**Dual-camera cargo quadcopter, 50 kg class**

**Who it is for**
- Crews of one or two who take tools and supplies from a van to sites without a road.
- We are a specialist maker and sell through dealers, who also do the repairs.

**What it must do**
- Carry 50 kg on a sling that ends in a steel ring (8 mm wire, 40 mm inside).
- Hover 15 minutes with that load, from full to empty batteries.
- Lift 1.6 times its loaded weight for short spells, for gusts and control.
- Drop the load on command, or by hand with the power off. A power failure must not drop it.
- Give the pilot a fixed forward view. A second, steadied view turns 120° to each side and looks from the horizon to straight down.
- Let ground crew cut rotor power by hand before they work between the rotors.

**Limits**
- Mass with batteries: 65 kg at most.
- Batteries: the packs our dealers stock, 66.6 V, 30 Ah, 10 kg, 118 × 170 × 350 mm plus a handle. Changed without tools.
- Flies from a cleared square of 3.2 m.
- Stowed in the van: 1.5 × 1.5 m of floor, 1.0 m high. Stowed and opened by hand, with no loose arm parts.
- Works outdoors in light rain, and takes a 2 g landing at full weight.

**Service**
- A dealer replaces a complete arm with hand tools, and the other arms stay in place.

**Volume, price, making**
- 100 a year.
- Upper-middle price: reliability comes before cost, but cost still counts.
- We are a small metalworking shop that assembles aircraft. We can't lay up carbon, and tooling must pay back at this volume.

---

**Lift comes first**

I size the lift for 109 kg: 50 kg of cargo and up to 59 kg of aircraft. My mass budget is 54.5 kg, but we can't lay up carbon, and I allow 4.5 kg more for aluminium plates and tubes.

Each rotor then holds 109 × 9.81 / 4 = 267 N. A rotor of 1,256 mm sweeps 1.24 m², so the ideal power is 267^1.5 / √(2 × 1.225 × 1.24) = 2.5 kW. With real blades I expect 3.5 kW at the shaft, and 15.6 kW from the batteries for all four. Two packs hold 2 × 66.6 × 30 = 4.0 kWh, which lasts 15.4 minutes. Rotors of 1.0 m would need about a quarter more power and last 12 minutes. A third pack would buy time, but at 59 + 10 = 69 kg it breaks the mass limit. So it is two packs and large rotors.

At 2,080 rpm, 3.5 kW is 16 N m. A geared motor would add a gearbox to every arm, so I use a direct-drive outrunner rated 18 N m, 33 peak. At 2,800 rpm lift rises by (2,800 / 2,080)² = 1.8 and torque to 29 N m. The shaft runs in two 6003 bearings. The lower one takes the thrust, at most 484 N, and the upper one floats on a wave washer.

The blades are bought in carbon laminate and fold on pivots 56 mm from the axis. Each pulls about 4.8 kN at full speed, 4,800 / (14 × 15) = 23 MPa where its bush sits in the root.

**Arms that thrust holds open**

The motors stand 1,100 mm from the centre, which leaves 300 mm between blade tips. Each arm must fold, and the direction matters. Folded upward, the lamp at the tip would stand about 1.39 m high, and the latch would carry all the thrust: 484 N × 0.612 m = 296 N m, or 3.4 kN on a latch 86 mm from the pin. So the pin goes under the tube and the arm folds down 70°. Thrust now presses the seam shut. The latch holds only the arm's weight, 31 N m / 0.086 m = 0.36 kN, or twice that in a 2 g landing, and disc springs preload it to 1.3 kN. The lever rests past centre, and a sprung catch locks it.

An unlatched arm mustn't fall on someone's hands. The hinge nut squeezes two linings with 8 kN: 2 × 8,000 × 0.3 × 6.5 mm = 31 N m. That only equals the arm's weight, so it is set on each aircraft and has no reserve. Worn or wet linings may let the arm sink, so a label on each latch lever tells the crew to hold the arm at the motor before they open it. That takes about 50 N. Until a counterbalance spring is added, this hazard stays open.

The tubes are 7075, 60 × 1.5 mm. At the mouth of the hub clamp the moment is 484 × 866 mm = 419 N m, which gives 107 MPa on a section modulus of 3,930 mm³. Both halves of the fold joint are cut from one extruded section. At 800 halves a year the die should pay, and it leaves the mill far less metal to cut away. The motor mounts are made the same way.

**The load goes up between the batteries**

Two 3 mm plates of 7075, 68 mm apart, clamp the arms. The packs hang below in a sheet-metal box, side by side. If the hook hung from the box's 2 mm floor, 490 N over a 270 mm span would put about 500 MPa into a strip 100 mm wide. Instead two 12 mm posts stand between the packs and carry the load straight into the hub.

The sling's ring hangs on a hinged hook, 11 mm from its hinge and 56 mm from the bolt under its tip. The bolt therefore bears 11/67 of the load, 80 N. I estimate 60 N to draw it dry. On a crank of 8.5 mm, with 12 N of spring, that is 0.6 N m from a servo rated 1.1. The servo can only pull. The spring keeps the bolt in when power fails, and a knob draws it by hand.

The cargo camera hangs under the nose on three direct-drive motors whose axes meet in it. The largest steady moment is that of the pitch motor, 40 g at 27 mm from the roll axis: 0.011 N m, or about 0.014 with the arm that carries it, against 0.05 rated.

The legs are 25 × 2 mm tubes of 7075, splayed 19.5°. A 2 g landing puts 535 N on each, and 535 × 141 mm bends the leg at the crossbar to 98 MPa. The tees that join the tubes are moulded in glass-filled nylon, since 800 skid-tee halves and 400 of each crossbar-tee half a year should carry simple moulds. The canopy is formed from ASA sheet over one raised tool, so its sides lean 3°. Brace clamps, busbar cover and pack guide are printed in nylon powder and need no tool. Most other metal pieces are milled, turned, sawn or laser-cut.

**Current and leads**

Hover draws 235 A and peaks reach about 600 A. Two copper bars in the hub share this among the arms, under a cover that keeps off water and fingers. Two 10 mm² leads and a signal cable run inside each arm. They wind twice round in the inner tube, which is their slack for the fold. The compass sits low in a leg, away from the bars. The flight controller floats on silicone dampers at about 16 Hz, below the rotors' 35 Hz in hover.

**Building it, and changing an arm**

The hub is built first, with busbars, box, clamps and upper plate. Each finished arm then slides into its clamp, lugs first. The two lug screws are reached from above through blanked holes, a screw keys the tube, and four M6 bolts close the clamp. An arm comes out the same way once the canopy is off and the arm's signal lead is unplugged. Legs, canopy, propellers and packs follow.

**Against the brief**

- 50 kg payload: met by calculation, at 16 of 18 N m. The margin is thin, and a quadcopter can't stay up on three rotors. When one fails, up to 109 kg comes down, so it may fly only over ground that is kept clear of people. The buyer has yet to be asked if that will do.
- 15 minutes: 15.4 by calculation, to empty packs. A margin under 3 % on an estimated power is to be tested, and it is gone if the aircraft weighs more than about 61 kg. Real flights must be shorter. Packs also lose energy at 118 A each; their discharge curve must show how much, and a shortfall needs larger rotors.
- Lift of 1.6: the torque allows 1.8, at 29 of 33 N m. The speed isn't shown: 1.6 needs 2,630 rpm, or 53 V at 50 rpm per volt, plus the losses in packs and windings. These must be worked out, and near empty packs it is to be tested.
- Mass of 65 kg: to be weighed. The budget is 54.5 kg, or 59 with the allowance for aluminium, but the parts haven't been summed, and must be before release.
- 3.2 m square: met, 2.81 m.
- Stowed size: met, about 1.34 m square and 0.90 m high with the levers up. Nothing locks the rotors, so four red straps come with each aircraft; they stay in the van and tie the folded blades to the arms. They aren't in the model yet.
- Stowing by hand without loose arm parts: met, but raising an arm against its weight and the hinge's friction takes 62 N m, about 100 N at the motor.
- Packs without tools: met. Two thumb screws free the door after four turns. A pack could slide out in flight if they were lost, so they stay in the box's walls: their tips are flared behind the nuts, and the door swings off them through keyholes. Until a screw is 1.8 mm out, its collar still holds the door.
- Sling ring: met, with 11 mm of room along the hook and 12 above it.
- Release: the spring holds the load when power fails. The drop under load is to be tested, most of all by the small knob, which then needs about 72 N; if that is too much, it needs a lever.
- Views: angles met. The pilot camera is fixed; the other turns 150° each way and tilts from 25° up to straight down. When it looks level to the side, a radio aerial and the legs stand in its picture. Still open: the aerials must move, and the buyer be asked about the legs.
- Power cut: met only for rotors that already stand still. The button at the nose lies about 1.2 m behind the front edge of the blades' circles, so turning rotors must first be stopped by radio, from a distance. The pilot's hand-held radio does that with a kill command, through the flight controller and the main switch, and it must be sent before anyone walks in to the button, even past rotors that stand still. Sent by mistake in flight it would bring the aircraft down, so it takes two hands: the flight controller obeys only when a covered switch and a button on the other side of the hand-held radio have both been held for one second. A lost signal doesn't count as a kill. For turning rotors the need isn't settled: it takes a cut-off outside the circles, or the buyer's consent to the radio.
- 2 g landing: the leg tubes hold, at 98 MPa against a yield of about 500; the joints must be worked out, and they and the battery contacts are to be tested.
- Light rain: to be tested, since the canopy has vents and the battery box has open slots at both ends. If water gets in, both need hoods.
- Arm change with hand tools: met, and the other arms stay in place, but most of the clamp's nuts must be held with a flat spanner in the 20 mm gap above the battery box.
- Price: not costed, nor is the payback of dies, moulds and canopy tool. Both need quotes.

design.py (build123d, millimetres) builds the pieces and their assembly, and ends with product, the parts list, where each made piece names the folder of its shop programs. Its other words: bodies: what moves as one, the first standing still; joins: how the copies of a body hold; joints: a tree, each at 0 in the pose drawn; stops: copies that meet at the end of a range; followers: pushed along until they touch; springs: their two ends; cables: drawn only; order: each copy with the way it comes from, and how far; show: about six seconds of the product at work; carries: the load of its use; yearly: how many are made in a year; spec: the ratings, loads, sizes and flows of such a product; drives: what moves each axis; tools: tool points with their payload; balances: it walks, flies, swims or balances. Part 1 of 5:

FILE: design.py
"""Folding X-quadcopter of the 50 kg cargo class, with a pilot camera and a gimbal camera.

The closed, slotted end of the battery box faces -y; the nose, the cameras and the box door face +y.
Pieces of an arm are drawn with x outward along the tube and z = 0 on the tube's axis.
"""

import functools
import math

from build123d import *


# ---- Airframe
ARM_ANGLES = (45, 135, 225, 315)
ARM_Z = 714  # tube axis above the floor
ROTOR_R = 1100
FOLD_R = 488  # seam of the fold joint
TUBE_D, TUBE_WALL = 60, 1.5
TUBE_R = TUBE_D / 2
TUBE_PLAY, LEG_PLAY = 0.3, 0.2  # in their slit sockets, for stock tubes of +-0.15 and +-0.1; the arm tubes are bonded with epoxy and then pinched
DOWEL_D, DOWEL_PRESS = 4, 0.02  # locating dowels of the tubes
DOWEL_SEAT = DOWEL_D - DOWEL_PRESS
CLEAR = {3: 3.4, 4: 4.5, 5: 5.5, 6: 6.6, 8: 9}  # clearance holes
LEAD_IN = 0.4
SPLIT = 0.5  # half the gap of a split clamp

# ---- Hub
PLATE_T, PLATE_HALF, PLATE_DIAGONAL = 3, 198, 240
ROOT_L, ROOT_W, ROOT_H, ROOT_MARGIN = 102, 84, 34, 6
ROOT_R = PLATE_DIAGONAL - ROOT_MARGIN - ROOT_L / 2
ROOT_SADDLE, ROOT_WAIST = 18, 35
ROOT_BOLT = (42, 35.5)  # through both plates and both blocks, into flange lock nuts
ROOT_DOWEL, ROOT_SEAT = (7.96, 6.3, 10), (8, 5.2)  # a ring dowel round each bolt locates the upper block on the lower, and keeps the loose clamp open for the tube
ROOT_PILOT_Y, ROOT_PILOT_D, ROOT_PILOT_H = 19, 12, 2.5
LOWER_Z, UPPER_Z = ARM_Z - ROOT_H - PLATE_T, ARM_Z + ROOT_H  # undersides of the two plates
DECK_Z, ROOF_Z = LOWER_Z + PLATE_T, UPPER_Z + PLATE_T  # their top faces
INNER_TUBE_START, TUBE_LEAD_IN = 128, (2, 0.7)  # the tapered end lifts the loose upper block as the arm slides in
BRACKET_X, BRACKET_Y, CANOPY_SCREW_Z = 186, 40, 22
LEAD_HOLE, LEAD_WAY, LEAD_SPREAD = 25, (19.5, -164), 4  # one way for each pole through the box lid and the lower plate; a crimped lug passes beside the other pack's lead
SIGNAL_R, DECK_HOLE_Y, DUCT_Y, DUCT_WAY_Y, SIGNAL_HOLE, DECK_HOLE = 112, 134, 177, 174, 20, 30  # signal leads through the plates; each hole passes their plugs
BAR_T, BAR_POST_X, BAR_POST_H, BAR_CAP_H, BAR_POST_LAP = 3, 20, 14, 7, 4  # the insulators lap into each other: 5 of creepage to their screw
BAR_LUG_R, BAR_LUG_OFFSET, BAR_PAD_R, LUG_WAY = 94, 16, 10, 12  # an arm's two lug screws are reached from above, through the upper plate and the cover
BAR_FEED_X, BAR_FEED_Y, BAR_RETURNS = (16, 32), 60, [(24, y) for y in (28, 38, 48)]  # bars and switch are drawn with their feeds toward +y, and fitted turned round
MINUS_Z = DECK_Z + BAR_POST_H
PLUS_Z = MINUS_Z + BAR_T + BAR_POST_H
SWITCH_IN_Y, SWITCH_SCREWS = 100, ((24, 46), (24, 115))
COVER_HALF, COVER_DIAGONAL, COVER_TAIL, COVER_H, COVER_WALL = 106, 124, (46, -184), 49, 1.5
COVER_SCREW, CHIMNEY, CHIMNEY_BORE, STOP_LEAD_X = (112, 40), (-8, -81), 15, 40
TRAY_DAMPER, FC_SCREW = (28, 48), (16, 38)
DAMPER_H, DAMPER_NECK, FC_SOCKET_Z, SIGNAL_PLUG, AERIAL_STUD = 15, 7, 10, (12, 4, 9), 5.5
FC_SOCKETS = [(i * 9, j * y) for y in (44, 35, 26) for i, j in ((1, 1), (-1, 1), (-1, -1), (1, -1))]
SHEET_T, BEND_R = 2, 3
BOARD_T, BOARD_SIZE, BOARD_HOLE, BOARD_X, BOARD_POST = 1.6, (100, 124), (45, 57), -140, 6
BOARD_PLUGS = {"in A": (10, -54), "in B": (28, -54), "controller B": (43, -38), "radio": (43, -22), "controller A": (43, -6), "pilot camera": (43, 9), "gimbal": (43, 25), "servo": (43, 42)}
RADIO_X, RADIO_SCREW = 118, 46
RADIO_SOCKETS, RADIO_END = [(15, 12), (-15, 12)], 48
NOSE_Y, NOSE_Z, NOSE_SCREWS = 200, 724, ((-24, 182), (78, 182))
STOP_X, BUTTON_DEPTH, PILOT_SCREW = 60, 28, 11

# ---- Canopy: a quarter of each level line (x, y, z above the rim), from the middle of the end round to the side
CANOPY_LINES = (
    ((0, 224, 0), (104, 218, 0), (143, 209, 0), (209, 143, 0), (216, 96, 0)),
    ((0, 219, 89), (102, 212, 105), (139, 204, 103), (204, 139, 100), (210.8, 94, 99)),
    ((0, 204, 99), (98, 196, 112), (128, 183, 111), (178, 124, 103), (193, 84, 102)),
    ((0, 184, 105), (88, 172, 117), (118, 160, 117), (166, 112, 114), (183, 78, 113)),
    ((0, 112, 129), (56, 106, 130), (80, 97, 130), (110, 72, 130), (122, 48, 130)),
    ((0, 56, 140), (32, 53, 140), (48, 47, 140), (66, 35, 140), (74, 22, 140)),
)
CANOPY_H = CANOPY_LINES[-1][0][2]
CANOPY_SIDE, CANOPY_DRAFT = CANOPY_LINES[0][-1][0], 3
CANOPY_WALL, CANOPY_CREASE = 1.6, 6
NOTCH_W, NOTCH_H, NOTCH_R = 86, 80, 3
VENT_W, VENT_SLANT = 6, 14
VENTS = ((76, 88, 64), (82, 106, 72), (88, 124, 64))  # middle x, middle y, length
LENS_WINDOW, STOP_WINDOW, AERIAL_HOLE = 22, 34, 12.5
STOP_NOTCH_H = NOSE_Z - LOWER_Z + STOP_WINDOW / 2

# ---- Fold joint, from the seam
SOCKET_L, SOCKET_R, SOCKET_SEAT, SOCKET_WAY, WAY_BEVEL = 76, 33, 12, 48, 2
SPINE = SOCKET_R + 0.5
TOP_FIN, LOW_FIN, FIN_TOP, FIN_BOTTOM = 14, 30, 56, -54
FIN_FILLET = 5.5
PIN_Z, PIN_D, KNUCKLE_R = -38.5, 8, 8.5
KNUCKLE_GAP, TONGUE_Y, BUSH_D, BUSH_L = 0.3, (-8.5, 4.5), 10, 12
# The hinge is a friction joint: through a conical washer and a keyed shoe its nut squeezes the tongue's two linings with 8 kN (9 N m on the nut).
# That is 31 N m, the greatest moment of the arm's weight, so an unlatched arm only just stays where it is put, and may sink on worn or wet linings
LINING = (2 * KNUCKLE_R, 8.2, 1)
SHOE_T, SHOE_SEAT, SHOE_PLAY, PIN_HEAD_Y = 2.5, 11, 0.04, LOW_FIN / 2 + 0.5
SHOE_Y, SHOE_HEEL = TONGUE_Y[1] + LINING[2], KNUCKLE_R + KNUCKLE_GAP - 0.1  # the heel lies against the back of the fork
FORK_Y, FORK_TOP, FORK_R = (TONGUE_Y[0] - LINING[2], SHOE_Y + SHOE_T + KNUCKLE_GAP), PIN_Z + 12, 3.2
FOLD_ANGLE = 70  # the lamp then hangs 39 above the floor
HEEL_Z, HEEL_X, HEEL_FILLET = -53, (17, 24), 5.25  # the heels of the two halves meet flat, over their whole width, when the arm is folded
LUG_START, LUG_Z, PINCH_X, PINCH_Z = 44, -44, (52, 68), -37.5
SLIT_W, SLIT_SAW_D, SLIT_END, SLIT_TOP = 1.5, 63, 52, -28
SOCKET_DOWEL_X = 34
LEVER_PIVOT, POST_R = (-8, 47), 8
CROSS_PIN_X, LEVER_GAP = 24, TOP_FIN + 0.4
LEVER_W, LEVER_WEB, LEVER_TOP, LEVER_TIP, CHANNEL_END = 24, 55.5, 59, (126, 40), 103
CATCH_PIVOT, CATCH_TAIL = (78, 48.5), (96.5, 49.5)  # inboard of the keeper's edge, so that a pull on the lever draws the catch in
THUMB_X, THUMB_TOP, WINDOW_X, WINDOW_R = (53, 64), 64, (45, 68.5), 3.2
KEEPER_X, KEEPER_Z = SOCKET_L + 3, (38, 42)
LABEL, LABEL_X = (48, 20, 0.2), 16  # on the lever's flat top, inboard of the thumb's window
LATCH_PIN_D, CLIP_GROOVE, CLIP_T = 5, 4, 0.7
# The lever's cross pin bears on the anvil along a line of 10, with 1.5 GPa. Disc springs behind the anvil give 1.3 kN of preload, against 0.4 kN of the arm's weight, and take up wear.
# The anvil's crown lies above the line of the lever's pins, so that the cross pin comes to rest 2.3 degrees past centre
ANVIL_Z, ANVIL, ANVIL_CROWN, ANVIL_PROUD, ANVIL_BORE = 47.75, (10, 7), 11, 0.5, 10.1
ANVIL_X = CROSS_PIN_X + ANVIL_CROWN - math.sqrt((ANVIL_CROWN + LATCH_PIN_D / 2) ** 2 - (ANVIL_Z - LEVER_PIVOT[1]) ** 2)
ANVIL_STACK = (10, 5.2, 8.25)  # four packs of four, 9 long when free
ANVIL_KEY, ANVIL_KEY_HOLE, ANVIL_KEY_AT = 2.5, 3, 3  # a cross dowel keeps the crown level, and lets the anvil come 0.25 forward when the lever is open
ANVIL_BACK, NOSE_RAMP = ANVIL_X - ANVIL[1], (2, 5)  # the ramp draws in an arm that is a degree low
SPRING_X, SPRING_D, SPRING_WIRE, SPRING_FREE, SPRING_SEATS = 90.5, 6.5, 0.8, 17.5, (44, 57.5)  # 7 to 15 N at the thumb
LEVER_ANGLE = 2 * math.degrees(math.atan((LEVER_WEB - LEVER_PIVOT[1]) / POST_R))  # until its web meets the back of the post
_tail = (CATCH_TAIL[0] - CATCH_PIVOT[0], CATCH_TAIL[1] - CATCH_PIVOT[1])
CATCH_ANGLE = math.degrees(math.asin((LEVER_WEB - CATCH_PIVOT[1]) / math.hypot(*_tail)) - math.atan2(_tail[1], _tail[0]))  # until its tail meets the web

# ---- Motor mount, from the rotor's axis
MOUNT_X, COLLAR_R = (-92, 41), 33.5
MOUNT_BOLT_X, MOUNT_BOLT_Y, MOUNT_LUG_R = (-32, 0, 32), 36.5, 6.5
SADDLE_LUG_H, CAP_LUG_H = 14, 12
GROOVE_X, GROOVE_D, GROOVE_DEPTH, SADDLE_GROOVE_ARC = (-70, -48, -16, 16), 8, 1.2, 40  # between the three clamp bands and the collar
GROOVE_R = COLLAR_R - GROOVE_DEPTH + GROOVE_D / 2
PAD_W, PAD_Z, PAD_START = 46, 38, -48
MOTOR_SCREW, MOTOR_SCREW_SEAT = (26, 15), 33.5
TUBE_END, MOUNT_DOWEL_X, SADDLE_WAY = 39, 33, 26

# ---- Motor: 36 slots, 42 poles, 50 rpm/V
CAN_D, CAN_BORE, CAN_Z = 140, 134, (45, 86)
STATOR_D, STATOR_BORE, YOKE_D, STACK_Z, COIL_END = 126, 80, 92, (52, 78), 5.5
SLOTS, POLES, TOOTH_W, AIR_GAP = 36, 42, 4.6, 0.5
FOOT_D, FOOT_TOP, SHOULDER_D = 96, 44.5, 86
BEARING, RING_SEAM, BALL_D = (17, 35, 10), 22.8, 4.8  # 6003-2RS, clearance C3
WAVE_WASHER, WAVE_HIGH = (34.6, 29, 0.4), 1.7  # for a bore of 35: 3.8 high when free, 60 N as fitted
BEARING_Z = (45, 73)
TOWER_TOP = BEARING_Z[1] + BEARING[2]
BASE_POCKET_R, BASE_POCKET_Z, BASE_SPOKE = (22, 36.5), 50, 6
BASE_VENTS, PILOT = [(0, 30), (0, -30)], (BEARING[1] - 0.1, 1.5)
LEAD_Z, WINDING_BLOCK_X, PHASE_PITCH, PHASE_D = 38, -57.5, 8.5, 7
STATOR_KEY, KEY_Z, KEY_PROUD, KEYWAY = (3, 8), 56, 1.5, (3.2, 2)  # a dowel in a spoke of the base clocks the stator, and with it the leads
# Bell, can, magnets and shaft are balanced as one to G6.3 (20 g mm in each plane), with epoxy putty in the can's rebate and in the bell's groove
CAN_REBATE, BELL_GROOVE = (1, 5), (58, 50, 3)
BELL_HUB_R, SPIGOT_WALL = 11, 3
BELL_RIM, BELL_TOP, BELL_BOSS_D = 96, 103, 56
BELL_OUTLET, BELL_OUTLET_R = (89.5, 92.5), 60  # air leaves between the vanes
VANES, VANE_W, VANE_R, VANE_TOP = 12, 5, (32, 63), 93
SHAFT_HEAD = (24, 4)
RETAINER = (22, 5)

# ---- Propeller, 49.5 x 18 in
PIVOT_R, HUB_W, HUB_SCREW = 56, 48, 14
BLADE_Z, ROOT_T, BLADE_ROOT_R = 121, 16, 22
BLADE_WASHER, PIVOT_D, BLADE_BORE, BLADE_BUSH_L = (36, 1), 12, 14, 15
BLADE_WAVE = (34.6, 27.4, 0.6)  # 2.5 high when free, 180 N as fitted: a pivot holds 1 N m, over twice the moment of its blade
WAVE_GROOVE = (35, 27, 1.2)  # in the yoke: its wave washer presses the blade's root and its friction washers up against the cap
WASHER_Z, CAP_Z, CAP_T = BLADE_Z - ROOT_T / 2 - BLADE_WASHER[1], BLADE_Z + ROOT_T / 2 + BLADE_WASHER[1], 8
YOKE_TOP = WASHER_Z - WAVE_HIGH + WAVE_GROOVE[2]
BLOCK_HALF, BLOCK_CORNER, CAP_EDGE, YOKE_EDGE = PIVOT_R - BLADE_ROOT_R - 1.5, 4, 3, 5
_corner = (PIVOT_R - BLOCK_HALF + BLOCK_CORNER, HUB_W / 2 - BLOCK_CORNER)
BLADE_OVERRUN = math.degrees(math.acos((BLADE_ROOT_R + BLOCK_CORNER) / math.hypot(*_corner)) - math.atan2(_corner[1], _corner[0]))
BLADE_ROWS = (  # from the pivot: x, leading edge, trailing edge, pitch angle, thickness, rise
    (24, BLADE_ROOT_R, -BLADE_ROOT_R, 0, ROOT_T, 0), (40, 22, -22, 5, 15, 0), (70, 26, -27, 17, 12, 0), (112, 33, -40, 23, 8, 0),
    (180, 39, -55, 22, 6.3, 1), (260, 38, -50, 17, 5.8, 1), (365, 32, -38, 12, 5.2, 1),
    (460, 25, -27, 9.5, 4.2, 0), (528, 17, -18, 8, 3, -1), (557, 9, -13, 7.5, 2.4, -2), (572, 0, -9, 7, 1.8, -2),
)
TRAILING_EDGE, CAMBER, BLADE_BLEND = 0.8, 0.035, 46  # over this length the square root blends into the oval neck

# ---- Speed controller, from the rotor's axis
ESC_X, ESC_W, ESC_CORNER = (-215, -88), 66, 8
ESC_NECK_END, ESC_NECK_W, ESC_NECK_TOP = -72, 46, 47
ESC_BASE_T = 2.5
ESC_Z, ESC_TOP, ESC_EDGE, ESC_WALL = COLLAR_R + ESC_BASE_T, 58, 5, 3
HUMP_X, HUMP_W, HUMP_TOP, HUMP_EDGE, HUMP_WALL = (-208, -156), 52, 67, 8, 4
PHASE_PLUG_X, PHASE_PLUG, PHASE_NOSE, PHASE_PLUG_Z = (-140, -120), (32, 12), (16, 30, 10), 48.5  # three contacts of 6 at a pitch of 10; it lies inside the housing
ESC_WAY, ESC_BOARD_Z, ESC_BOARD_END = (27.4, 44.5), ESC_Z + 4.3, -111
SEAL_X, SEAL_Z, SEAL_SQUEEZE = (-84, ESC_NECK_END), ESC_Z + PHASE_D / 2, (0.6, 1.2)  # shuts the way of the three phase leads
ESC_SCREW_X, ESC_SCREW_Y, ESC_FIX = (-208, -99), 26.5, (-80, 18)
ESC_FLUTE_X, ESC_FLUTE_D = (-204, -96), 3  # down the sides, near each corner
BOOT_X, BOOT_PAD, BOOT_HOLE, BOOT_BORE, BOOT_SQUEEZE = -186, (46, 30), (38, 22), (34, 18), 0.6
POD_PLUG_Z, POD_PLUG, POD_NOSE = 12, (35, 19), (33, 17, 15)  # two contacts of 6, with eight signal poles between them; the plug stretches the boot by 1

# ---- Lamp, from the rotor's axis
LAMP_D, LAMP_SPIGOT, LAMP_X = 68, 62, (41.2, 44, 52, 68)  # flange, lens rim, board, lens face
LAMP_PLUG_X, LAMP_SCREW_R, LED_R, LEDS = 27, 25.5, 17.5, 6
LENS_T, LENS_BEVEL, LAMP_BOARD_D = 5, 4, 59
ORING_X, ORING_CORD, ORING_BORE = 48, 1.5, 59.6
CUP = (7, 16)  # throat and mouth of a reflector cup
HOLDER_WAY, HOLDER_WELL, HOLDER_WEB, REFLECTOR_WAY = 5, (12, 5), 1.5, 14

# ---- Landing gear
SKID_X, SKID_Z, SKID_L = 386, 22, 620
LEG_Y, LEG_TILT, LEG_D, LEG_WALL = 100, 19.5, 25, 2
BAR_D, BAR_WALL, CROSSBAR_Z = 20, 1.5, 420
LEG_RUN = (LOWER_Z - SKID_Z) / math.cos(math.radians(LEG_TILT))  # from the skid's axis to the plate
LEG_TOP_X = SKID_X - LEG_RUN * math.sin(math.radians(LEG_TILT))
CROSSBAR_RUN = (CROSSBAR_Z - SKID_Z) / math.cos(math.radians(LEG_TILT))
CROSSBAR_X = SKID_X - CROSSBAR_RUN * math.sin(math.radians(LEG_TILT))
CROSSBAR_SHORT = 17.5  # its end, from the leg's axis
BRACE_RUN, BRACE_OFFSET, BRACE_L = 547, 25.5, 232
LEG_SOCKET_R, LEG_SOCKET_L, LEG_SEAT, LEG_FLANGE, LEG_SCREW_Y, LEG_BOLT = 17, 66, 14, (36, 72, 15), 28, 45
LEG_SLIT, LEG_WAY, COMPASS_WAY = (40, -38), 20, 14  # where the slitting saw stops; the ways of the compass's plug through seat and plate
COMPASS, COMPASS_RUN, COMPASS_LEAD = (20.6, 40), 110, (4, -4)  # low in a leg, 0.6 m from the busbars, whose field is under 2 uT there
TEE_WALL, TEE_HALF, TEE_BRANCH, TEE_WEB, TEE_PEG, TEE_PEG_D, BAR_PEG_D = 3.5, 30, 58, 4, 42, 5, 8
CLAMP_PINCH = (21, 43.5)
SLEEVE_D, SLEEVE_BORE, SLEEVE_Y = 44, 24, (134, 280)

# ---- Battery box, from the middle of its underside
BOX_Z, BOX_H, BOX_W = 467, 190, 270
BOX_FRONT, BOX_END = -185, 213
BOX_START = BOX_FRONT + SHEET_T + BEND_R
FLANGE_L, TAB_W = 22, 126
SLOT, SLOT_PITCH, SLOT_Z = (18, 65, 7), 41, (57, 139)
FRONT_RIVET_Y, FRONT_RIVET_Z = -170, (30, 90, 150)
LID_RIVET_Y, LID_RIVET_Z = (-140, 20, 180), 176
RAIL, RAIL_W, RAIL_L, RAIL_X, RAIL_BOLT_Y, POST_Y, POST_D = 20, 12, 260, 53, 120, 44, 12
DOOR_Y, DOOR_PLAY, DOOR_PIVOT, DOOR_LOCK = 216, 0.5, (206, 12), (204, 150)
DOOR_KEYHOLE, DOOR_TURNS = (8.8, 5.5), 4  # the screws' collars sit in the round part; four turns lift them out, and the shanks pass the slot
DOOR_LIP, DOOR_RELIEF = (22, 5), 3  # depth and corner radius of the lip that stiffens the door's top edge against the packs; radius of the reliefs at its ends
PACK, PACK_X, DOOR_PAD = (118, 350, 170), 66, (40, 60, 6)  # the packs slide out above the pads when the door lies open
DOOR_PAD_Z = 134  # on the top of the handles, near the lip, the door's screws and the packs' contacts
# Each pack slides on two runners, beside a third and under a fourth, with 1 of play each way; their ramps start at the mouth
RUNNER, RUNNER_Y, RUNNER_X, RUNNER_RAMP = (10, 7.5), (-150, 212), (38, 94), 30
RUNNER_SCREW_Y, RUNNER_SLOT = (-125, 175), 7  # the rear screw stands in a slot, for the runner's growth with heat
PLUG_BAY, PLUG, PLUG_SCREW_X = 28, (24, 24, 53), 7  # the plugs and their leads lie behind the packs, out of their way
PACK_Y, PACK_Z = BOX_FRONT + SHEET_T + PLUG_BAY, SHEET_T + RUNNER[1]
CONTACT_Z, CONTACT_D, CONTACT_L = (148, 168), 10, 14  # a pack that is put in any other way meets them, and the door won't shut
HANDLE_W, HANDLE_END = 20, DOOR_Y - 0.7 * DOOR_PAD[2]  # the door's pads are squeezed by 30 % on the packs' handles
GUIDE_W, GUIDE_Y, GUIDE_H, GUIDE_PEG = 13, (56, 164, 192, 212), 24, (5, 62)  # start of its rail, back of its column, start and tip of its nose
DUCT, DUCT_WALL, GUIDE_PLAY = (10.5, 24), 1.25, 0.4  # passes the aerials' SMA plugs, 9.2 across corners
WHIP_X, WHIP_BASE, WHIP = 110, (20, 12), (10, 72)  # the radio's aerials hang under the floor

# ---- Cargo release, from the middle of the box's underside
# A slam latch: the hook is lifted by hand and snaps past the sprung bolt. The servo's crank only pulls the bolt, and so can a finger on its knob.
RELEASE_T, BOLT_Z, BOLT_D, SLING_GAP, CHEEK_W, CHEEK_Y = 6, -29, 8, 12, 20, (-18, 18)
BOLT_X, HOOK_PIVOT, HOOK_H, HOOK_ANGLE = -56, (11, -23), 10, 80  # the sling hangs at x = 0, so the bolt bears a sixth of its pull
BOLT_STROKE, BOLT_BITE, BOLT_CHAMFER, BOLT_KNOB, BOLT_NECK = 8, 5.5, 1.5, (16, 4), 6
HOOK_RAMP, HOOK_OVERRUN = 5, 1  # the hook can be lifted a degree past its seat, 1.2 clear of the bolt
REAR_CHEEK_W, REAR_CHEEK_Y, BOLT_CLIP = 15, (39, 39 + BUSH_L), (12, 6, 0.7)
BOLT_SPRING_D, BOLT_SPRING_WIRE, BOLT_SPRING_FREE = 10.4, 0.8, 30  # 7 to 12 N
SENSOR, SENSOR_PITCH, SENSOR_Z, SENSOR_GAP = (5, 25), 0.5, -21.5, 0.4  # it sees the hook's tip only while that lies on the bolt
HOOK_W, HOOK_TOP = SLING_GAP - 0.4, HOOK_PIVOT[1] + HOOK_H / 2
HOOK_STOP_X = -HOOK_PIVOT[0] - 1
HOOK_STOP_Z = HOOK_TOP + (HOOK_PIVOT[0] - HOOK_STOP_X) * math.tan(math.radians(HOOK_OVERRUN))
HOOK_TAIL = 3  # the corner of its heel lies so far under the hinge, and meets the body when the hook is open
HOOK_HEEL = (-RELEASE_T - HOOK_PIVOT[1] + HOOK_TAIL * math.cos(math.radians(HOOK_ANGLE))) / math.sin(math.radians(HOOK_ANGLE))
CRANK_R, CRANK_TURN, CRANK_PIN_Y = 8.5, 180, 62  # from dead centre to dead centre: the bolt can't drive the servo, nor the servo force the stops
SERVO_AT = (BOLT_X + 25.6, CRANK_PIN_Y + CRANK_R, BOLT_Z + CRANK_R / 2)
SERVO_POST_Z = SERVO_AT[2] - 10
SERVO_HOLES = [(x, y) for x in (-34.85, 14.65) for y in (-5, 5)]  # standard-size servo

# ---- Gimbal, from the middle of the box's underside
GIMBAL_Y, GIMBAL_Z, GIMBAL_DAMPER_X, GIMBAL_DAMPER_Y = 182, -67, 22, (140, 200)  # the dampers stand round its centre of mass
GIMBAL_MOTOR, GIMBAL_SCREW, GIMBAL_WAY = (28, 14), 9, 10
GIMBAL_BACK, GIMBAL_SIDE, CAMERA = 46, 34, (40, 36, 32)
YAW_Z = -DAMPER_H - SHEET_T

UP = (Align.CENTER, Align.CENTER, Align.MIN)
DOWN = (Align.CENTER, Align.CENTER, Align.MAX)
piece = functools.cache


def polar(radius, degrees, about=(0, 0)):
    return about[0] + radius * math.cos(math.radians(degrees)), about[1] + radius * math.sin(math.radians(degrees))


def four(x, y):
    return [(i * x, j * y) for i in (1, -1) for j in (1, -1)]


def turned(x, y, degrees):
    return polar(y, degrees + 90, polar(x, degrees))


def outline(corners, plane=Plane.XY):
    """A sketch through corners (x, y), or (x, y, radius) where they are rounded."""
    area = sum(a[0] * b[1] - b[0] * a[1] for a, b in zip(corners, [*corners[1:], corners[0]]))
    with BuildSketch(plane) as sketch:
        Polygon(*[c[:2] for c in corners[::1 if area > 0 else -1]], align=None)
        for x, y, radius in (c for c in corners if len(c) == 3):
            fillet(sketch.vertices().sort_by_distance((x, y, 0))[0], radius)
    return sketch.sketch


def both_sides(half):
    """A half outline at y > 0, and its mirror image back."""
    return [*half, *[(c[0], -c[1], *c[2:]) for c in reversed(half)]]


def slab(x, y, radius, z):
    """A rounded rectangle from x[0] to x[1] and y[0] to y[1], at height z."""
    return outline([(x[0], y[0], radius), (x[1], y[0], radius), (x[1], y[1], radius), (x[0], y[1], radius)], Plane.XY.offset(z))


def holes(points, d, start, end, along="z"):
    """Holes at points (x, y) along z, (y, z) along x or (x, z) along y, in the piece that is being built."""
    place = {"z": lambda a, b: Pos(a, b, start), "x": lambda a, b: Pos(start, a, b) * Rot(0, 90, 0), "y": lambda a, b: Pos(a, start, b) * Rot(-90, 0, 0)}[along]
    with Locations(*[place(*p) for p in points]):
        Cylinder(d / 2, end - start, align=UP, mode=Mode.SUBTRACT)


def block(x, y, z, mode=Mode.ADD):
    with Locations((x[0], y[0], z[0])):
        Box(x[1] - x[0], y[1] - y[0], z[1] - z[0], align=Align.MIN, mode=mode)


def ring(outer, bore, height):
    with BuildPart() as part:
        Cylinder(outer / 2, height, align=UP)
        Hole(bore / 2)
    return part.part


def oblong(size, y, z):
    """A slot size[0] wide and size[1] long, along y about (0, y), at height z."""
    with BuildSketch(Plane.XY.offset(z)) as slot:
        with Locations((0, y)):
            SlotOverall(size[1], size[0], rotation=90)
    return slot.sketch


def oval(size, z, x=0):
    """A slot size[0] long and size[1] wide, along x about (x, 0), at height z."""
    with BuildSketch(Plane.XY.offset(z)) as slot:
        with Locations((x, 0)):
            SlotOverall(*size[:2])
    return slot.sketch


def channel(width, depth, plane):
    """The section of a bent sheet channel: web on y = 0, legs toward +y, outside sizes."""
    w, t = width / 2, SHEET_T
    return outline([(-w, depth), (-w, 0, BEND_R + t), (w, 0, BEND_R + t), (w, depth), (w - t, depth), (w - t, t, BEND_R), (t - w, t, BEND_R), (t - w, depth)], plane)


def angle(first, second, plane, lean=0):
    """The section of a bent sheet angle: outer corner at the origin, one leg along +x, the other along +y, leaning in by lean."""
    t, tip = SHEET_T, polar(second, 90 - lean)
    return outline([(first, 0), (first, t), (t / math.tan(math.radians(45 - lean / 2)), t, BEND_R), polar(t, -lean, tip), tip, (0, 0, BEND_R + t)], plane)


# ======== Hub
ROOT_BOLTS = [turned(ROOT_R + x, y, a) for a in ARM_ANGLES for x, y in four(*ROOT_BOLT)]
ROOT_PILOTS, ROOT_KEY = [(k * ROOT_BOLT[0], -k * ROOT_PILOT_Y) for k in (1, -1)], (-ROOT_BOLT[0], 0)  # on a block's back; the tip of a screw keys the tube
UPPER_PILOTS, LOWER_PILOTS = ([turned(ROOT_R + x, side * y, a) for a in ARM_ANGLES for x, y in ROOT_PILOTS] for side in (1, -1))
ROOT_SCREWS = [polar(ROOT_R + ROOT_KEY[0], a) for a in ARM_ANGLES]
LEG_SCREWS = [(x, y + k * LEG_SCREW_Y) for x, y in four(LEG_TOP_X, LEG_Y) for k in (1, -1)]
RAIL_BOLTS, POSTS = four(RAIL_X, RAIL_BOLT_Y), [(0, POST_Y), (0, -POST_Y)]
POWER_HOLES = [(k * LEAD_WAY[0], LEAD_WAY[1]) for k in (1, -1)]
SIGNAL_HOLES = [*(polar(SIGNAL_R, a) for a in ARM_ANGLES), CHIMNEY]
COVER_SCREWS = [(k * COVER_SCREW[0], k * COVER_SCREW[1]) for k in (1, -1)]
COMPASS_HOLE = (LEG_TOP_X + COMPASS_LEAD[0], LEG_Y + COMPASS_LEAD[1])
BAR_POSTS = [(BAR_POST_X, 0), (-BAR_POST_X, 0)]
BAR_LUGS = [turned(BAR_LUG_R, BAR_LUG_OFFSET, a) for a in ARM_ANGLES]
LUG_WAYS = [turned(BAR_LUG_R, k * BAR_LUG_OFFSET, a) for a in ARM_ANGLES for k in (1, -1)]
BOARD_HOLES = [(BOARD_X + x, y) for x, y in four(*BOARD_HOLE)]
RADIO_HOLES = [(RADIO_X, RADIO_SCREW), (RADIO_X, -RADIO_SCREW)]


def octagon(half, diagonal):
    """The corners of a square whose corners are cut off square to the arms."""
    return [turned(half, k * (diagonal * math.sqrt(2) - half), a) for a in (0, 90, 180, 270) for k in (-1, 1)]


def plate_outline():
    return outline([(*corner, 6) for corner in octagon(PLATE_HALF, PLATE_DIAGONAL)])


@piece
def make_lower_plate():
    with BuildPart() as plate:
        extrude(plate_outline(), PLATE_T)
        holes(ROOT_BOLTS + LEG_SCREWS + RAIL_BOLTS + POSTS, CLEAR[6], 0, PLATE_T)
        holes(BAR_POSTS + four(BRACKET_X, BRACKET_Y), CLEAR[4], 0, PLATE_T)
        holes(LOWER_PILOTS, ROOT_PILOT_D, 0, PLATE_T)
        holes([*((-x, -y) for x, y in SWITCH_SCREWS), *COVER_SCREWS], 3, 0, PLATE_T)
        holes([*POWER_HOLES, (0, DUCT_WAY_Y)], LEAD_HOLE, 0, PLATE_T)
        holes([COMPASS_HOLE], COMPASS_WAY, 0, PLATE_T)
        holes([(142, 0), (-142, 0)], 64, 0, PLATE_T)  # cooling air comes in here
    return plate.part


@piece
def make_upper_plate():
    with BuildPart() as plate:
        extrude(plate_outline(), PLATE_T)
        holes(ROOT_BOLTS, CLEAR[6], 0, PLATE_T)
        holes(UPPER_PILOTS, ROOT_PILOT_D, 0, PLATE_T)
        holes(ROOT_SCREWS, CLEAR[5], 0, PLATE_T)
        holes(LUG_WAYS, LUG_WAY, 0, PLATE_T)
        holes(four(*TRAY_DAMPER), DAMPER_NECK, 0, PLATE_T)
        holes([*NOSE_SCREWS, *RADIO_HOLES, *BOARD_HOLES], 3, 0, PLATE_T)
        holes(SIGNAL_HOLES, SIGNAL_HOLE, 0, PLATE_T)
        holes([(0, DECK_HOLE_Y)], DECK_HOLE, 0, PLATE_T)
    return plate.part


@piece
def make_root_block():
    """Half of the clamp that holds an arm between the plates."""
    end, inner, side = ROOT_L / 2, ROOT_L / 2 - ROOT_SADDLE, ROOT_W / 2
    half = [(-end, side, 3), (-inner, side, 3), (-inner + 7, ROOT_WAIST, 8), (inner - 7, ROOT_WAIST, 8), (inner, side, 3), (end, side, 3)]
    with BuildPart() as clamp:
        extrude(outline(both_sides(half), Plane.XY.offset(SPLIT)), ROOT_H - SPLIT)
        holes([(0, 0)], TUBE_D, -end, end, "x")
        extrude(slab((-inner, inner), (-TUBE_R - 0.5, TUBE_R + 0.5), 6.5, 0), ROOT_H, mode=Mode.SUBTRACT)
        holes(four(*ROOT_BOLT), CLEAR[6], 0, ROOT_H)
        holes(four(*ROOT_BOLT), ROOT_SEAT[0], 0, ROOT_SEAT[1])
        holes([ROOT_KEY], 5, 0, ROOT_H)
        with Locations(*[(x, y, ROOT_H) for x, y in ROOT_PILOTS]):
            Cylinder(ROOT_PILOT_D / 2 - 0.02, ROOT_PILOT_H, align=UP)
        chamfer(clamp.edges().group_by(Axis.Z)[-1], LEAD_IN)
    return clamp.part


def canopy_lines(wall):
    """The level lines all round, set in by wall, with the creases between them rounded."""
    lines = [[Vector(i * x, j * y, z) for i, j, run in ((1, -1, q), (1, 1, q[:0:-1]), (-1, 1, q), (-1, -1, q[:0:-1])) for x, y, z in run] for q in CANOPY_LINES]
    rows = [lines[0]]
    for below, line, above in zip(lines, lines[1:], lines[2:]):
        low, high = ([p + (q - p).normalized() * CANOPY_CREASE * 0.7 for p, q in zip(line, other)] for other in (below, above))
        rows += [low, [(a + 2 * p + b) / 4 for a, p, b in zip(low, line, high)], high]
    rows.append(lines[-1])

    def moved_in(k, i):
        p, row = rows[k][i], rows[k]
        along = (row[(i + 1) % len(row)] - p).normalized() + (p - row[i - 1]).normalized()
        rise = sum(((b[i] - a[i]).normalized() for a, b in zip(rows[max(k - 1, 0):k + 1], rows[max(k, 1):k + 2])), Vector())
        q = p - along.cross(rise).normalized() * wall
        return Vector(q.X, q.Y, {0: -bool(wall), len(rows) - 1: CANOPY_H - wall}.get(k, q.Z))

    return [[moved_in(k, i) for i in range(len(row))] for k, row in enumerate(rows)]


@piece
def canopy_body(wall=0.0):
    wires = []
    for row in canopy_lines(wall):
        ends = [[p + (q - p).normalized() * CANOPY_CREASE for q in (row[i - 1], row[(i + 1) % len(row)])] for i, p in enumerate(row)]
        wires.append(Wire([e for i, p in enumerate(row) for e in (Edge.make_line(ends[i - 1][1], ends[i][0]), Edge.make_bezier(ends[i][0], p, ends[i][1]))]))
    return Solid.make_loft(wires, ruled=True)


def canopy_vents():
    with BuildSketch(Plane.XY.offset(NOTCH_H)) as vents:
        for x, y, length in VENTS:
            for side in (1, -1):
                with Locations((side * x, -y)):
                    SlotOverall(length, VENT_W, rotation=side * VENT_SLANT)
    return vents.sketch


def canopy_notch(width, height, plane):
    w = width / 2
    return outline([(-w, -5), (w, -5), (w, height, NOTCH_R), (-w, height, NOTCH_R)], plane)


@piece
def make_canopy():
    with BuildPart() as canopy:
        add(canopy_body())
        add(canopy_body(CANOPY_WALL), mode=Mode.SUBTRACT)
        for a in ARM_ANGLES:  # square notches, which drop over the arms
            extrude(canopy_notch(NOTCH_W, NOTCH_H, Plane.YZ.offset(PLATE_DIAGONAL - 10)).rotate(Axis.Z, a), 30, mode=Mode.SUBTRACT)
        extrude(canopy_notch(STOP_WINDOW, STOP_NOTCH_H, Plane.XZ.shift_origin((STOP_X, 0, 0)).offset(-NOSE_Y - 30)), 30, mode=Mode.SUBTRACT)  # and one over the stop button
        extrude(canopy_vents(), CANOPY_H, mode=Mode.SUBTRACT)
        holes([(0, 0)], AERIAL_HOLE, NOTCH_H, CANOPY_H + 1)
        holes([(0, NOSE_Z - LOWER_Z)], LENS_WINDOW, NOSE_Y, NOSE_Y + 30, "y")
        with Locations(*CANOPY_SCREWS):
            Cylinder(CLEAR[4] / 2, 10, mode=Mode.SUBTRACT)
    return canopy.part


# Two screws on each side, square to the leaning wall, in the canopy's coordinates
CANOPY_SCREWS = [Rot(0, 0, a) * Pos(CANOPY_SIDE, y, 0) * Rot(0, -CANOPY_DRAFT, 0) * Pos(0, 0, CANOPY_SCREW_Z) * Rot(0, 90, 0) for a in (0, 180) for y in (BRACKET_Y, -BRACKET_Y)]
BRACKET_HEEL = CANOPY_SIDE - CANOPY_WALL - PLATE_T * math.tan(math.radians(CANOPY_DRAFT))


@piece
def make_canopy_bracket():
    """In the canopy's coordinates."""
    with BuildPart() as bracket:
        section = Plane((BRACKET_HEEL, 0, PLATE_T), x_dir=(-1, 0, 0), z_dir=(0, 1, 0))
        extrude(angle(BRACKET_HEEL - BRACKET_X + 8, CANOPY_SCREW_Z + 6, section, CANOPY_DRAFT), BRACKET_Y + 10, both=True)
        holes([(BRACKET_X, BRACKET_Y), (BRACKET_X, -BRACKET_Y)], CLINCH[4][0], 0, 10)
        with Locations(*CANOPY_SCREWS[:2]):
            Cylinder(CLINCH[4][0] / 2, 12, mode=Mode.SUBTRACT)
    return bracket.part


@piece
def make_nose_bracket():
    """Hangs under the upper plate, and carries the pilot camera and the stop button. In the hub's x and y, z = 0 at the plate."""
    x0, x1 = NOSE_SCREWS[0][0] - 8, NOSE_SCREWS[1][0] + 8
    z = NOSE_Z - UPPER_Z
    with BuildPart() as bracket:
        extrude(angle(NOSE_Y - NOSE_SCREWS[0][1] + 8, 16 - z, Plane((x0, NOSE_Y, 0), x_dir=(0, -1, 0), z_dir=(1, 0, 0))), x1 - x0)
        holes(NOSE_SCREWS, CLEAR[3], -5, 0)
        holes([(0, z)], 14.5, NOSE_Y - 5, NOSE_Y, "y")
        holes([(STOP_X, z)], 16.2, NOSE_Y - 5, NOSE_Y, "y")
        holes([(PILOT_SCREW + 1, z), (-PILOT_SCREW - 1, z)], CLEAR[3], NOSE_Y - 5, NOSE_Y, "y")
    return bracket.part


POST_BORE, POST_SPIGOT, POST_SOCKET, POST_BODY = 2.1, 3.5, 3.6, 7  # radii of an insulator


@piece
def make_busbar():
    """The plus bar as it lies; turned over, it is the minus bar. Clinch nuts take the screws of the lugs."""
    inner, outer, end = BAR_FEED_X[0] - BAR_PAD_R, BAR_FEED_X[1] + BAR_PAD_R, BAR_FEED_Y + BAR_PAD_R
    with BuildPart() as bar:
        with BuildSketch() as plan:
            Circle(33)
            for a in ARM_ANGLES:
                with Locations(Rot(0, 0, a) * Pos(BAR_LUG_R / 2, BAR_LUG_OFFSET)):
                    SlotCenterToCenter(BAR_LUG_R, 16)
            with Locations(*BAR_LUGS):
                Circle(BAR_PAD_R)
            add(outline([(inner, 10), (outer, 20), (outer, end), (inner, end, 4)]))
        extrude(amount=BAR_T)
        holes(BAR_LUGS + [(x, BAR_FEED_Y) for x in BAR_FEED_X], CLINCH[6][0], 0, BAR_T)
        holes(BAR_POSTS, 2 * POST_SOCKET, 0, BAR_T)
        holes(BAR_RETURNS, CLEAR[4], 0, BAR_T)  # on the minus bar: 0 V of the switch and of the power board's two inlets
    return bar.part


_socket = [(POST_BORE, BAR_POST_LAP + 0.2), (POST_SOCKET, BAR_POST_LAP + 0.2), (POST_SOCKET, 0), (POST_BODY, 0)]
INSULATOR = [*_socket, (POST_BODY, BAR_POST_H), (POST_SPIGOT, BAR_POST_H), (POST_SPIGOT, BAR_POST_H + BAR_T + BAR_POST_LAP), (POST_BORE, BAR_POST_H + BAR_T + BAR_POST_LAP)]
INSULATOR_CAP = [*_socket, (POST_BODY, BAR_CAP_H), (POST_BORE, BAR_CAP_H)]


def spun(profile):
    """A turned piece from its half section (radius, z)."""
    with BuildPart() as part:
        revolve(outline(profile, Plane.XZ), Axis.Z)
    return part.part


@piece
def make_insulator():
    return spun(INSULATOR)


@piece
def make_insulator_cap():
    return spun(INSULATOR_CAP)


@piece
def make_bar_cover():
    """Keeps rain and fingers off the bars, the lugs and the switch; an arm's lugs slide in through two cross-shaped slots. In the hub's x and y, z = 0 on the lower plate."""
    w, end = COVER_TAIL
    corners = octagon(COVER_HALF, COVER_DIAGONAL)
    plan = outline([(*c, 3) for c in (*corners[:-1], (-w, -COVER_HALF), (-w, end), (w, end), (w, -COVER_HALF), corners[-1])])
    with BuildPart() as cover:
        extrude(plan, COVER_H)
        with BuildSketch():
            add(plan)
            offset(amount=-COVER_WALL)
        extrude(amount=COVER_H - COVER_WALL, mode=Mode.SUBTRACT)
        for side, z in ((1, PLUS_Z), (-1, MINUS_Z)):
            with PolarLocations(0, len(ARM_ANGLES), ARM_ANGLES[0]):
                with Locations((COVER_DIAGONAL, side * BAR_LUG_OFFSET)):
                    Box(8, ARM_LUG_D + 1, z + BAR_T + ARM_LUG_D + 0.5 - DECK_Z, align=UP, mode=Mode.SUBTRACT)
                    with Locations((0, 0, z + BAR_T + LUG_T / 2 - DECK_Z)):
                        Box(8, LUG_W + 2, LUG_T + 2, mode=Mode.SUBTRACT)
        block((STOP_LEAD_X - 3, STOP_LEAD_X + 3), (COVER_HALF - 4, COVER_HALF), (0, 6), Mode.SUBTRACT)
        for x, y in COVER_SCREWS:
            extrude(slab(sorted((math.copysign(COVER_HALF - COVER_WALL, x), x + math.copysign(6, x))), (y - 6, y + 6), 1, 0), 3)
        holes(COVER_SCREWS, CLEAR[3], 0, 3)
        for points, bore in (([CHIMNEY], CHIMNEY_BORE), (LUG_WAYS, LUG_WAY)):  # up to the upper plate: for the switch's small leads, and for the lugs' screws
            with Locations(*[(x, y, COVER_H) for x, y in points]):
                Cylinder(bore / 2 + COVER_WALL, UPPER_Z - DECK_Z - COVER_H - 2.5, align=UP)
            holes(points, bore, 0, UPPER_Z - DECK_Z)
    return cover.part


@piece
def make_tray():
    """Carries the flight controller on four dampers."""
    x, y = TRAY_DAMPER[0] + 9, TRAY_DAMPER[1] + 9
    with BuildPart() as tray:
        extrude(slab((-x, x), (-y, y), 9, 0), SHEET_T)
        holes(four(*TRAY_DAMPER), DAMPER_NECK, 0, SHEET_T)
        holes(four(*FC_SCREW), CLEAR[3], 0, SHEET_T)
        holes([(0, 18), (0, -18)], 26, 0, SHEET_T)
    return tray.part


@piece
def make_power_board():
    x, y = BOARD_SIZE[0] / 2, BOARD_SIZE[1] / 2
    with BuildPart() as board:
        extrude(slab((-x, x), (-y, y), 3, 0), BOARD_T)
        holes(four(*BOARD_HOLE), 3.2, 0, BOARD_T)
    return board.part


# ======== Arms. A tube runs along x, in the arm's coordinates
INNER_TUBE = (INNER_TUBE_START, FOLD_R - SOCKET_SEAT)
OUTER_TUBE = (FOLD_R + SOCKET_SEAT, ROTOR_R + TUBE_END)
TUBE_PIN_HOLE, TUBE_KEY_HOLE = DOWEL_D + 0.1, 5.2


def arm_tube(ends):
    with BuildPart() as tube:
        with BuildSketch(Plane.YZ.offset(ends[0])):
            Circle(TUBE_R)
            Circle(TUBE_R - TUBE_WALL, mode=Mode.SUBTRACT)
        extrude(amount=ends[1] - ends[0])
    return tube.part


@piece
def make_inner_tube():
    with BuildPart() as tube:
        add(arm_tube(INNER_TUBE))
        revolve(outline([(INNER_TUBE_START, TUBE_R - TUBE_LEAD_IN[1]), (INNER_TUBE_START + TUBE_LEAD_IN[0], TUBE_R), (INNER_TUBE_START, TUBE_R)]), Axis.X, mode=Mode.SUBTRACT)
        holes([(ROOT_R + ROOT_KEY[0], 0)], TUBE_KEY_HOLE, 0, TUBE_D)
        holes([(FOLD_R - SOCKET_DOWEL_X, 0)], TUBE_PIN_HOLE, 0, TUBE_D)
    return tube.part


@piece
def make_outer_tube():
    with BuildPart() as tube:
        add(arm_tube(OUTER_TUBE))
        holes([(FOLD_R + SOCKET_DOWEL_X, 0), (ROTOR_R + MOUNT_DOWEL_X, 0)], TUBE_PIN_HOLE, 0, TUBE_D)
        extrude(oval(BOOT_HOLE, 0, ROTOR_R + BOOT_X), TUBE_D, mode=Mode.SUBTRACT)
    return tube.part


@piece
def socket_section():
    """The extrusion from which both halves of the fold joint are cut, in (y, z)."""
    with BuildSketch() as section:
        Circle(SOCKET_R)
        Rectangle(TOP_FIN, FIN_TOP, align=(Align.CENTER, Align.MIN))
        Rectangle(LOW_FIN, -FIN_BOTTOM, align=(Align.CENTER, Align.MAX))
        fillet([v for v in section.vertices() if abs(math.hypot(v.X, v.Y) - SOCKET_R) < 0.01 and abs(v.Y) > 1], 1)
        Circle(SOCKET_WAY / 2, mode=Mode.SUBTRACT)
    return section.sketch


def socket_side(way):
    """The side view of the half that runs from the seam toward way along x: the inner one has the lever's post on top, the outer one the nose and the keeper."""
    back, crown, hook = POST_R - LEVER_PIVOT[0], LEVER_PIVOT[1] + POST_R, ANVIL_X - ANVIL_PROUD
    post = [(back, SPINE, FIN_FILLET), (back, crown, POST_R - 0.1), (0, crown, POST_R - 0.1)]
    keeper = [(SOCKET_L, KEEPER_Z[0]), (KEEPER_X, KEEPER_Z[0]), (KEEPER_X, KEEPER_Z[1], 2), (66, KEEPER_Z[1], 3), (58, SPINE, FIN_FILLET),
              (hook, SPINE, FIN_FILLET), (hook, LEVER_WEB - NOSE_RAMP[1]), (hook - NOSE_RAMP[0], LEVER_WEB, 3), (0, LEVER_WEB, 1)]
    foot, eighth, slope = PIN_Z - KNUCKLE_R, math.tan(math.radians(22.5)), math.tan(math.radians(FOLD_ANGLE / 2))
    knuckle = [(0, PIN_Z + KNUCKLE_R), (-KNUCKLE_R * eighth, PIN_Z + KNUCKLE_R), (-KNUCKLE_R / eighth, foot, KNUCKLE_R)]
    heel = [(KNUCKLE_R * slope, foot, HEEL_FILLET), ((PIN_Z - HEEL_Z) * slope, HEEL_Z, 1), (HEEL_X[0], HEEL_Z, 3), (HEEL_X[1], -SPINE, FIN_FILLET)]
    side = [(SOCKET_L, LUG_Z), (SOCKET_L, SPINE), *(post if way < 0 else keeper), *knuckle, *heel, (LUG_START - 5, -SPINE, FIN_FILLET), (LUG_START, LUG_Z, 3)]
    return outline([(way * c[0], *c[1:]) for c in side], Plane.XZ)

def socket(way, pin_hole):
    mouth = way * SOCKET_L
    with BuildPart() as half:
        extrude(Plane.YZ * socket_section(), SOCKET_L + 10, both=True)
        extrude(socket_side(way), SOCKET_R + 1, both=True, mode=Mode.INTERSECT)
        holes([(0, 0)], TUBE_D + TUBE_PLAY, *sorted((way * SOCKET_SEAT, mouth + way)), "x")
        with Locations(Pos(mouth, 0, 0) * Rot(0, -way * 90, 0)):
            Cone((TUBE_D + TUBE_PLAY) / 2 + LEAD_IN, (TUBE_D + TUBE_PLAY) / 2, LEAD_IN, align=UP, mode=Mode.SUBTRACT)
        with Locations(Rot(0, way * 90, 0)):  # the leads slide over this edge when the arm folds
            Cone(SOCKET_WAY / 2 + WAY_BEVEL, SOCKET_WAY / 2, WAY_BEVEL, align=UP, mode=Mode.SUBTRACT)
        with BuildSketch(Plane.XZ):
            with Locations((way * (SLIT_END + SLIT_SAW_D / 2), SLIT_TOP - SLIT_SAW_D / 2)):
                SlotCenterToCenter(SLIT_SAW_D, SLIT_SAW_D)
        extrude(amount=SLIT_W / 2, both=True, mode=Mode.SUBTRACT)
        pinch = [(way * x, PINCH_Z) for x in PINCH_X]
        holes(pinch, CLEAR[5], SLIT_W / 2 - 0.15, LOW_FIN, "y")
        holes(pinch, 5, -LOW_FIN, SLIT_W, "y")
        holes([(0, PIN_Z)], pin_hole, -LOW_FIN, LOW_FIN, "y")
        holes([(way * SOCKET_DOWEL_X, 0)], DOWEL_SEAT, 0, FIN_TOP)
    return half.part


TONGUE_GAPS = [(-LOW_FIN / 2 - 0.5, TONGUE_Y[0]), (TONGUE_Y[1], LOW_FIN / 2 + 0.5)]
ANVIL_FLOOR, ANVIL_KEY_X = ANVIL_BACK - ANVIL_STACK[2], ANVIL_BACK + ANVIL_KEY_AT


def knuckle_notch(y0, y1, x):
    return outline([(y0, FIN_BOTTOM - 1), (y1, FIN_BOTTOM - 1), (y1, FORK_TOP, FORK_R), (y0, FORK_TOP, FORK_R)], Plane.YZ.offset(x))


@piece
def make_inner_socket():
    """With the fork of the hinge below, and the post of the latch lever on top."""
    reach = KNUCKLE_R + KNUCKLE_GAP
    with BuildPart() as half:
        add(socket(-1, PIN_D))
        extrude(knuckle_notch(*FORK_Y, 0), reach, both=True, mode=Mode.SUBTRACT)
        holes([(0, PIN_Z)], SHOE_SEAT, 0, LOW_FIN, "y")
        holes([LEVER_PIVOT], LATCH_PIN_D, -TOP_FIN, TOP_FIN, "y")
    return half.part


@piece
def make_outer_socket():
    """With the tongue of the hinge, the nose that the lever's cross pin draws in, and the keeper of the safety catch."""
    reach = KNUCKLE_R + KNUCKLE_GAP
    with BuildPart() as half:
        add(socket(1, BUSH_D))
        holes([(0, ANVIL_Z)], ANVIL_BORE, ANVIL_FLOOR, ANVIL_X, "x")
        holes([(ANVIL_KEY_X, ANVIL_Z)], ANVIL_KEY - DOWEL_PRESS, -TOP_FIN, TOP_FIN, "y")
        for gap in TONGUE_GAPS:
            extrude(knuckle_notch(*gap, 0), reach, both=True, mode=Mode.SUBTRACT)
    return half.part


@piece
def make_fold_shoe():
    """Slides in the fork's near cheek, and carries the pin there. About the pin, with its friction face on z = 0."""
    with BuildPart() as shoe:
        with BuildSketch():
            Circle(KNUCKLE_R)
            add(outline(both_sides([(0, KNUCKLE_R), (-SHOE_HEEL, KNUCKLE_R, 0.5)])))
        extrude(amount=SHOE_T)
        Cylinder((SHOE_SEAT - SHOE_PLAY) / 2, PIN_HEAD_Y - SHOE_Y, align=UP)
        Hole(PIN_D / 2)
    return shoe.part


@piece
def make_anvil():
    """Along z from its back; its crown and its cross hole lie along x."""
    d, length = ANVIL
    with BuildPart() as anvil:
        Cylinder(d / 2, length, align=UP)
        with Locations(Pos(0, 0, length - ANVIL_CROWN) * Rot(0, 90, 0)):
            Cylinder(ANVIL_CROWN, 2 * d, mode=Mode.INTERSECT)
        holes([(0, ANVIL_KEY_AT)], ANVIL_KEY_HOLE, -d, d, "x")
    return anvil.part


LATCH_PINS = [LEVER_PIVOT, CATCH_PIVOT, (CROSS_PIN_X, LEVER_PIVOT[1])]


def lever_channel(z):
    return slab((LEVER_PIVOT[0] - POST_R - 8, CHANNEL_END), (-LEVER_GAP / 2, LEVER_GAP / 2), 5.5, z)


def lever_window(z):
    return slab(WINDOW_X, (-LEVER_GAP / 2, LEVER_GAP / 2), WINDOW_R, z)


@piece
def make_latch_lever():
    heel, z, (x, tip) = LEVER_PIVOT[0] - POST_R, LEVER_PIVOT[1] - 7, LEVER_TIP
    grip = [(94, 51, 8), (CHANNEL_END + 1, 51, 8), (x - 4, tip - 4.5, 2), (x, tip, 2), (CHANNEL_END + 3, LEVER_TOP, 14)]
    side = [(heel, z, 6), (31, z, 4), (39, 49, 8), (63, 49, 8), (CATCH_PIVOT[0] - 6, z + 2.5, 4), (CATCH_PIVOT[0] + 6, z + 2.5, 4), *grip, (heel, LEVER_TOP, 3)]
    with BuildPart() as lever:
        extrude(outline(side, Plane.XZ), LEVER_W / 2, both=True)
        extrude(lever_channel(0), LEVER_WEB, mode=Mode.SUBTRACT)
        extrude(lever_window(0), LEVER_TOP, mode=Mode.SUBTRACT)
        holes(LATCH_PINS, LATCH_PIN_D, -LEVER_W, LEVER_W, "y")
        holes([(SPRING_X, 0)], SPRING_D + 1, 0, SPRING_SEATS[1])
    return lever.part


@piece
def make_latch_label():
    """Tells the crew to hold the arm at the motor before they open the latch."""
    length, width, thick = LABEL
    with BuildPart() as label:
        extrude(slab((-length / 2, length / 2), (-width / 2, width / 2), 2, 0), thick)
    return label.part


@piece
def make_safety_catch():
    """Its toe hooks under the keeper, and its heel rests on the lever's web. The thumb presses its pad down through the web, while the fingers lift the lever."""
    (x, z), (end, back), toe, throat = CATCH_PIVOT, CATCH_TAIL, KEEPER_Z[0] - 0.3, KEEPER_X + 3
    thumb = [(x - 5, z - 5, 4), (THUMB_X[0], z + 5.5, 2), (THUMB_X[0], THUMB_TOP, 2), (THUMB_X[1], THUMB_TOP, 2), (THUMB_X[1], LEVER_WEB, 2.2), (x - 2, LEVER_WEB, 2)]
    tail = [(x + 8, back, 2.2), (end, back), (end, back - 8, 2), (89, back - 8, 3)]
    hook = [(86.5, toe - 6, 2), (80, toe - 6, 1), (SOCKET_L + 0.2, toe - 1), (SOCKET_L + 0.2, toe), (throat, toe, 2.2), (throat, z - 5, 2.2)]
    with BuildPart() as catch:
        extrude(outline([*thumb, *tail, *hook], Plane.XZ), TOP_FIN / 2, both=True)
        holes([CATCH_PIVOT], LATCH_PIN_D, -TOP_FIN, TOP_FIN, "y")
        holes([(SPRING_X, 0)], SPRING_D + 1, SPRING_SEATS[0], LEVER_WEB)
    return catch.part


@piece
def make_catch_spring():
    return ring(SPRING_D, SPRING_D - 2 * SPRING_WIRE, SPRING_SEATS[1] - SPRING_SEATS[0])


def clip_pin(grip, stock=0):
    """Half section of a headed pin with a groove for an E-clip; the head's underside is at z = 0."""
    r, g, end = LATCH_PIN_D / 2 - 0.015 + stock, -grip - 0.1, -grip - 2.4
    return [(0, end), (r - 0.3, end), (r, end + 0.3), (r, g - 0.8), (CLIP_GROOVE / 2, g - 0.8), (CLIP_GROOVE / 2, g), (r, g), (r, 0), (4.5, 0), (4.5, 1.1), (4.1, 1.5), (0, 1.5)]


DOOR_GRIP = 2 * SHEET_T + DOOR_PLAY


@piece
def make_latch_pin():
    return spun(clip_pin(LEVER_W))


@piece
def make_door_pin():
    return spun(clip_pin(DOOR_GRIP))


# ======== Motor mount, in the arm's coordinates with x = 0 on the rotor's axis
MOUNT_BOLTS = [(x, k * MOUNT_BOLT_Y) for x in MOUNT_BOLT_X for k in (1, -1)]
ESC_FIXES = [(ESC_FIX[0], k * ESC_FIX[1]) for k in (1, -1)]
ESC_SCREWS = [(x, k * ESC_SCREW_Y) for x in ESC_SCREW_X for k in (1, -1)]
ESC_FLUTES = [(x, k * ESC_W / 2) for x in ESC_FLUTE_X for k in (1, -1)]


def mount_plan():
    """The outline of a half collar, with three bolt lugs on each side."""
    tip, half = MOUNT_BOLT_Y + MOUNT_LUG_R, [(MOUNT_X[0], COLLAR_R, 2)]
    for x in MOUNT_BOLT_X:
        half += [(x - 11, COLLAR_R, 5.5), (x - 6, tip, 5), (x + 6, tip, 5), (x + 11, COLLAR_R, 5.5)]
    half[-2:] = [(MOUNT_X[1], tip, 6)]
    return outline(both_sides(half), Plane.XY.offset(SPLIT))


def mount_section(lug_height, pad, stock=0):
    """The extrusion of a half collar, in (y, z); pad: the height of a flat back, if it has one; stock: what the mill takes from its bore."""
    with BuildSketch() as section:
        Circle(COLLAR_R)
        Rectangle(2 * (MOUNT_BOLT_Y + MOUNT_LUG_R) + 1, 2 * lug_height)
        if pad:
            Rectangle(PAD_W, 2 * pad)
        Circle(TUBE_R - stock, mode=Mode.SUBTRACT)
        split(bisect_by=Plane.XZ, keep=Keep.BOTTOM)
    return section.sketch


def mount_half(lug_height, pad, groove_arc):
    """groove_arc: how far the grooves run up from each side."""
    with BuildPart() as grooves:
        with BuildSketch():
            with Locations(*[(x, GROOVE_R + GROOVE_D / 2) for x in GROOVE_X]):
                SlotCenterToCenter(GROOVE_D, GROOVE_D, rotation=90)
        revolve(axis=Axis.X, revolution_arc=groove_arc)
        if pad:
            with Locations(*[(x, *polar(GROOVE_R, groove_arc)) for x in GROOVE_X]):
                Sphere(GROOVE_D / 2 - 0.01)
        mirror(about=Plane.XZ)
    with BuildPart() as shell:
        extrude(Plane.YZ * mount_section(lug_height, pad), 1 - MOUNT_X[0], both=True)
        extrude(mount_plan(), PAD_Z + 1, mode=Mode.INTERSECT)
        add(grooves.part, mode=Mode.SUBTRACT)
    return shell.part


@piece
def make_motor_saddle():
    with BuildPart() as saddle:
        add(mount_half(SADDLE_LUG_H, PAD_Z, SADDLE_GROOVE_ARC))
        block((MOUNT_X[0], PAD_START), (-PAD_W, PAD_W), (COLLAR_R, PAD_Z), Mode.SUBTRACT)  # seat of the speed controller
        with Locations((0, 0, PAD_Z)):
            Cylinder(PILOT[0] / 2, PILOT[1], align=UP)  # pilot for the motor
        holes([(0, 0)], SADDLE_WAY, 0, PAD_Z + PILOT[1])
        holes(MOUNT_BOLTS, 5, 0, PAD_Z)
        holes(four(*MOTOR_SCREW), CLEAR[5], 0, PAD_Z)
        holes(four(*MOTOR_SCREW), 10, 0, MOTOR_SCREW_SEAT)
        holes(ESC_FIXES, 4, 0, PAD_Z)
        holes([(MOUNT_DOWEL_X, 0)], DOWEL_SEAT, 0, PAD_Z)
    return saddle.part
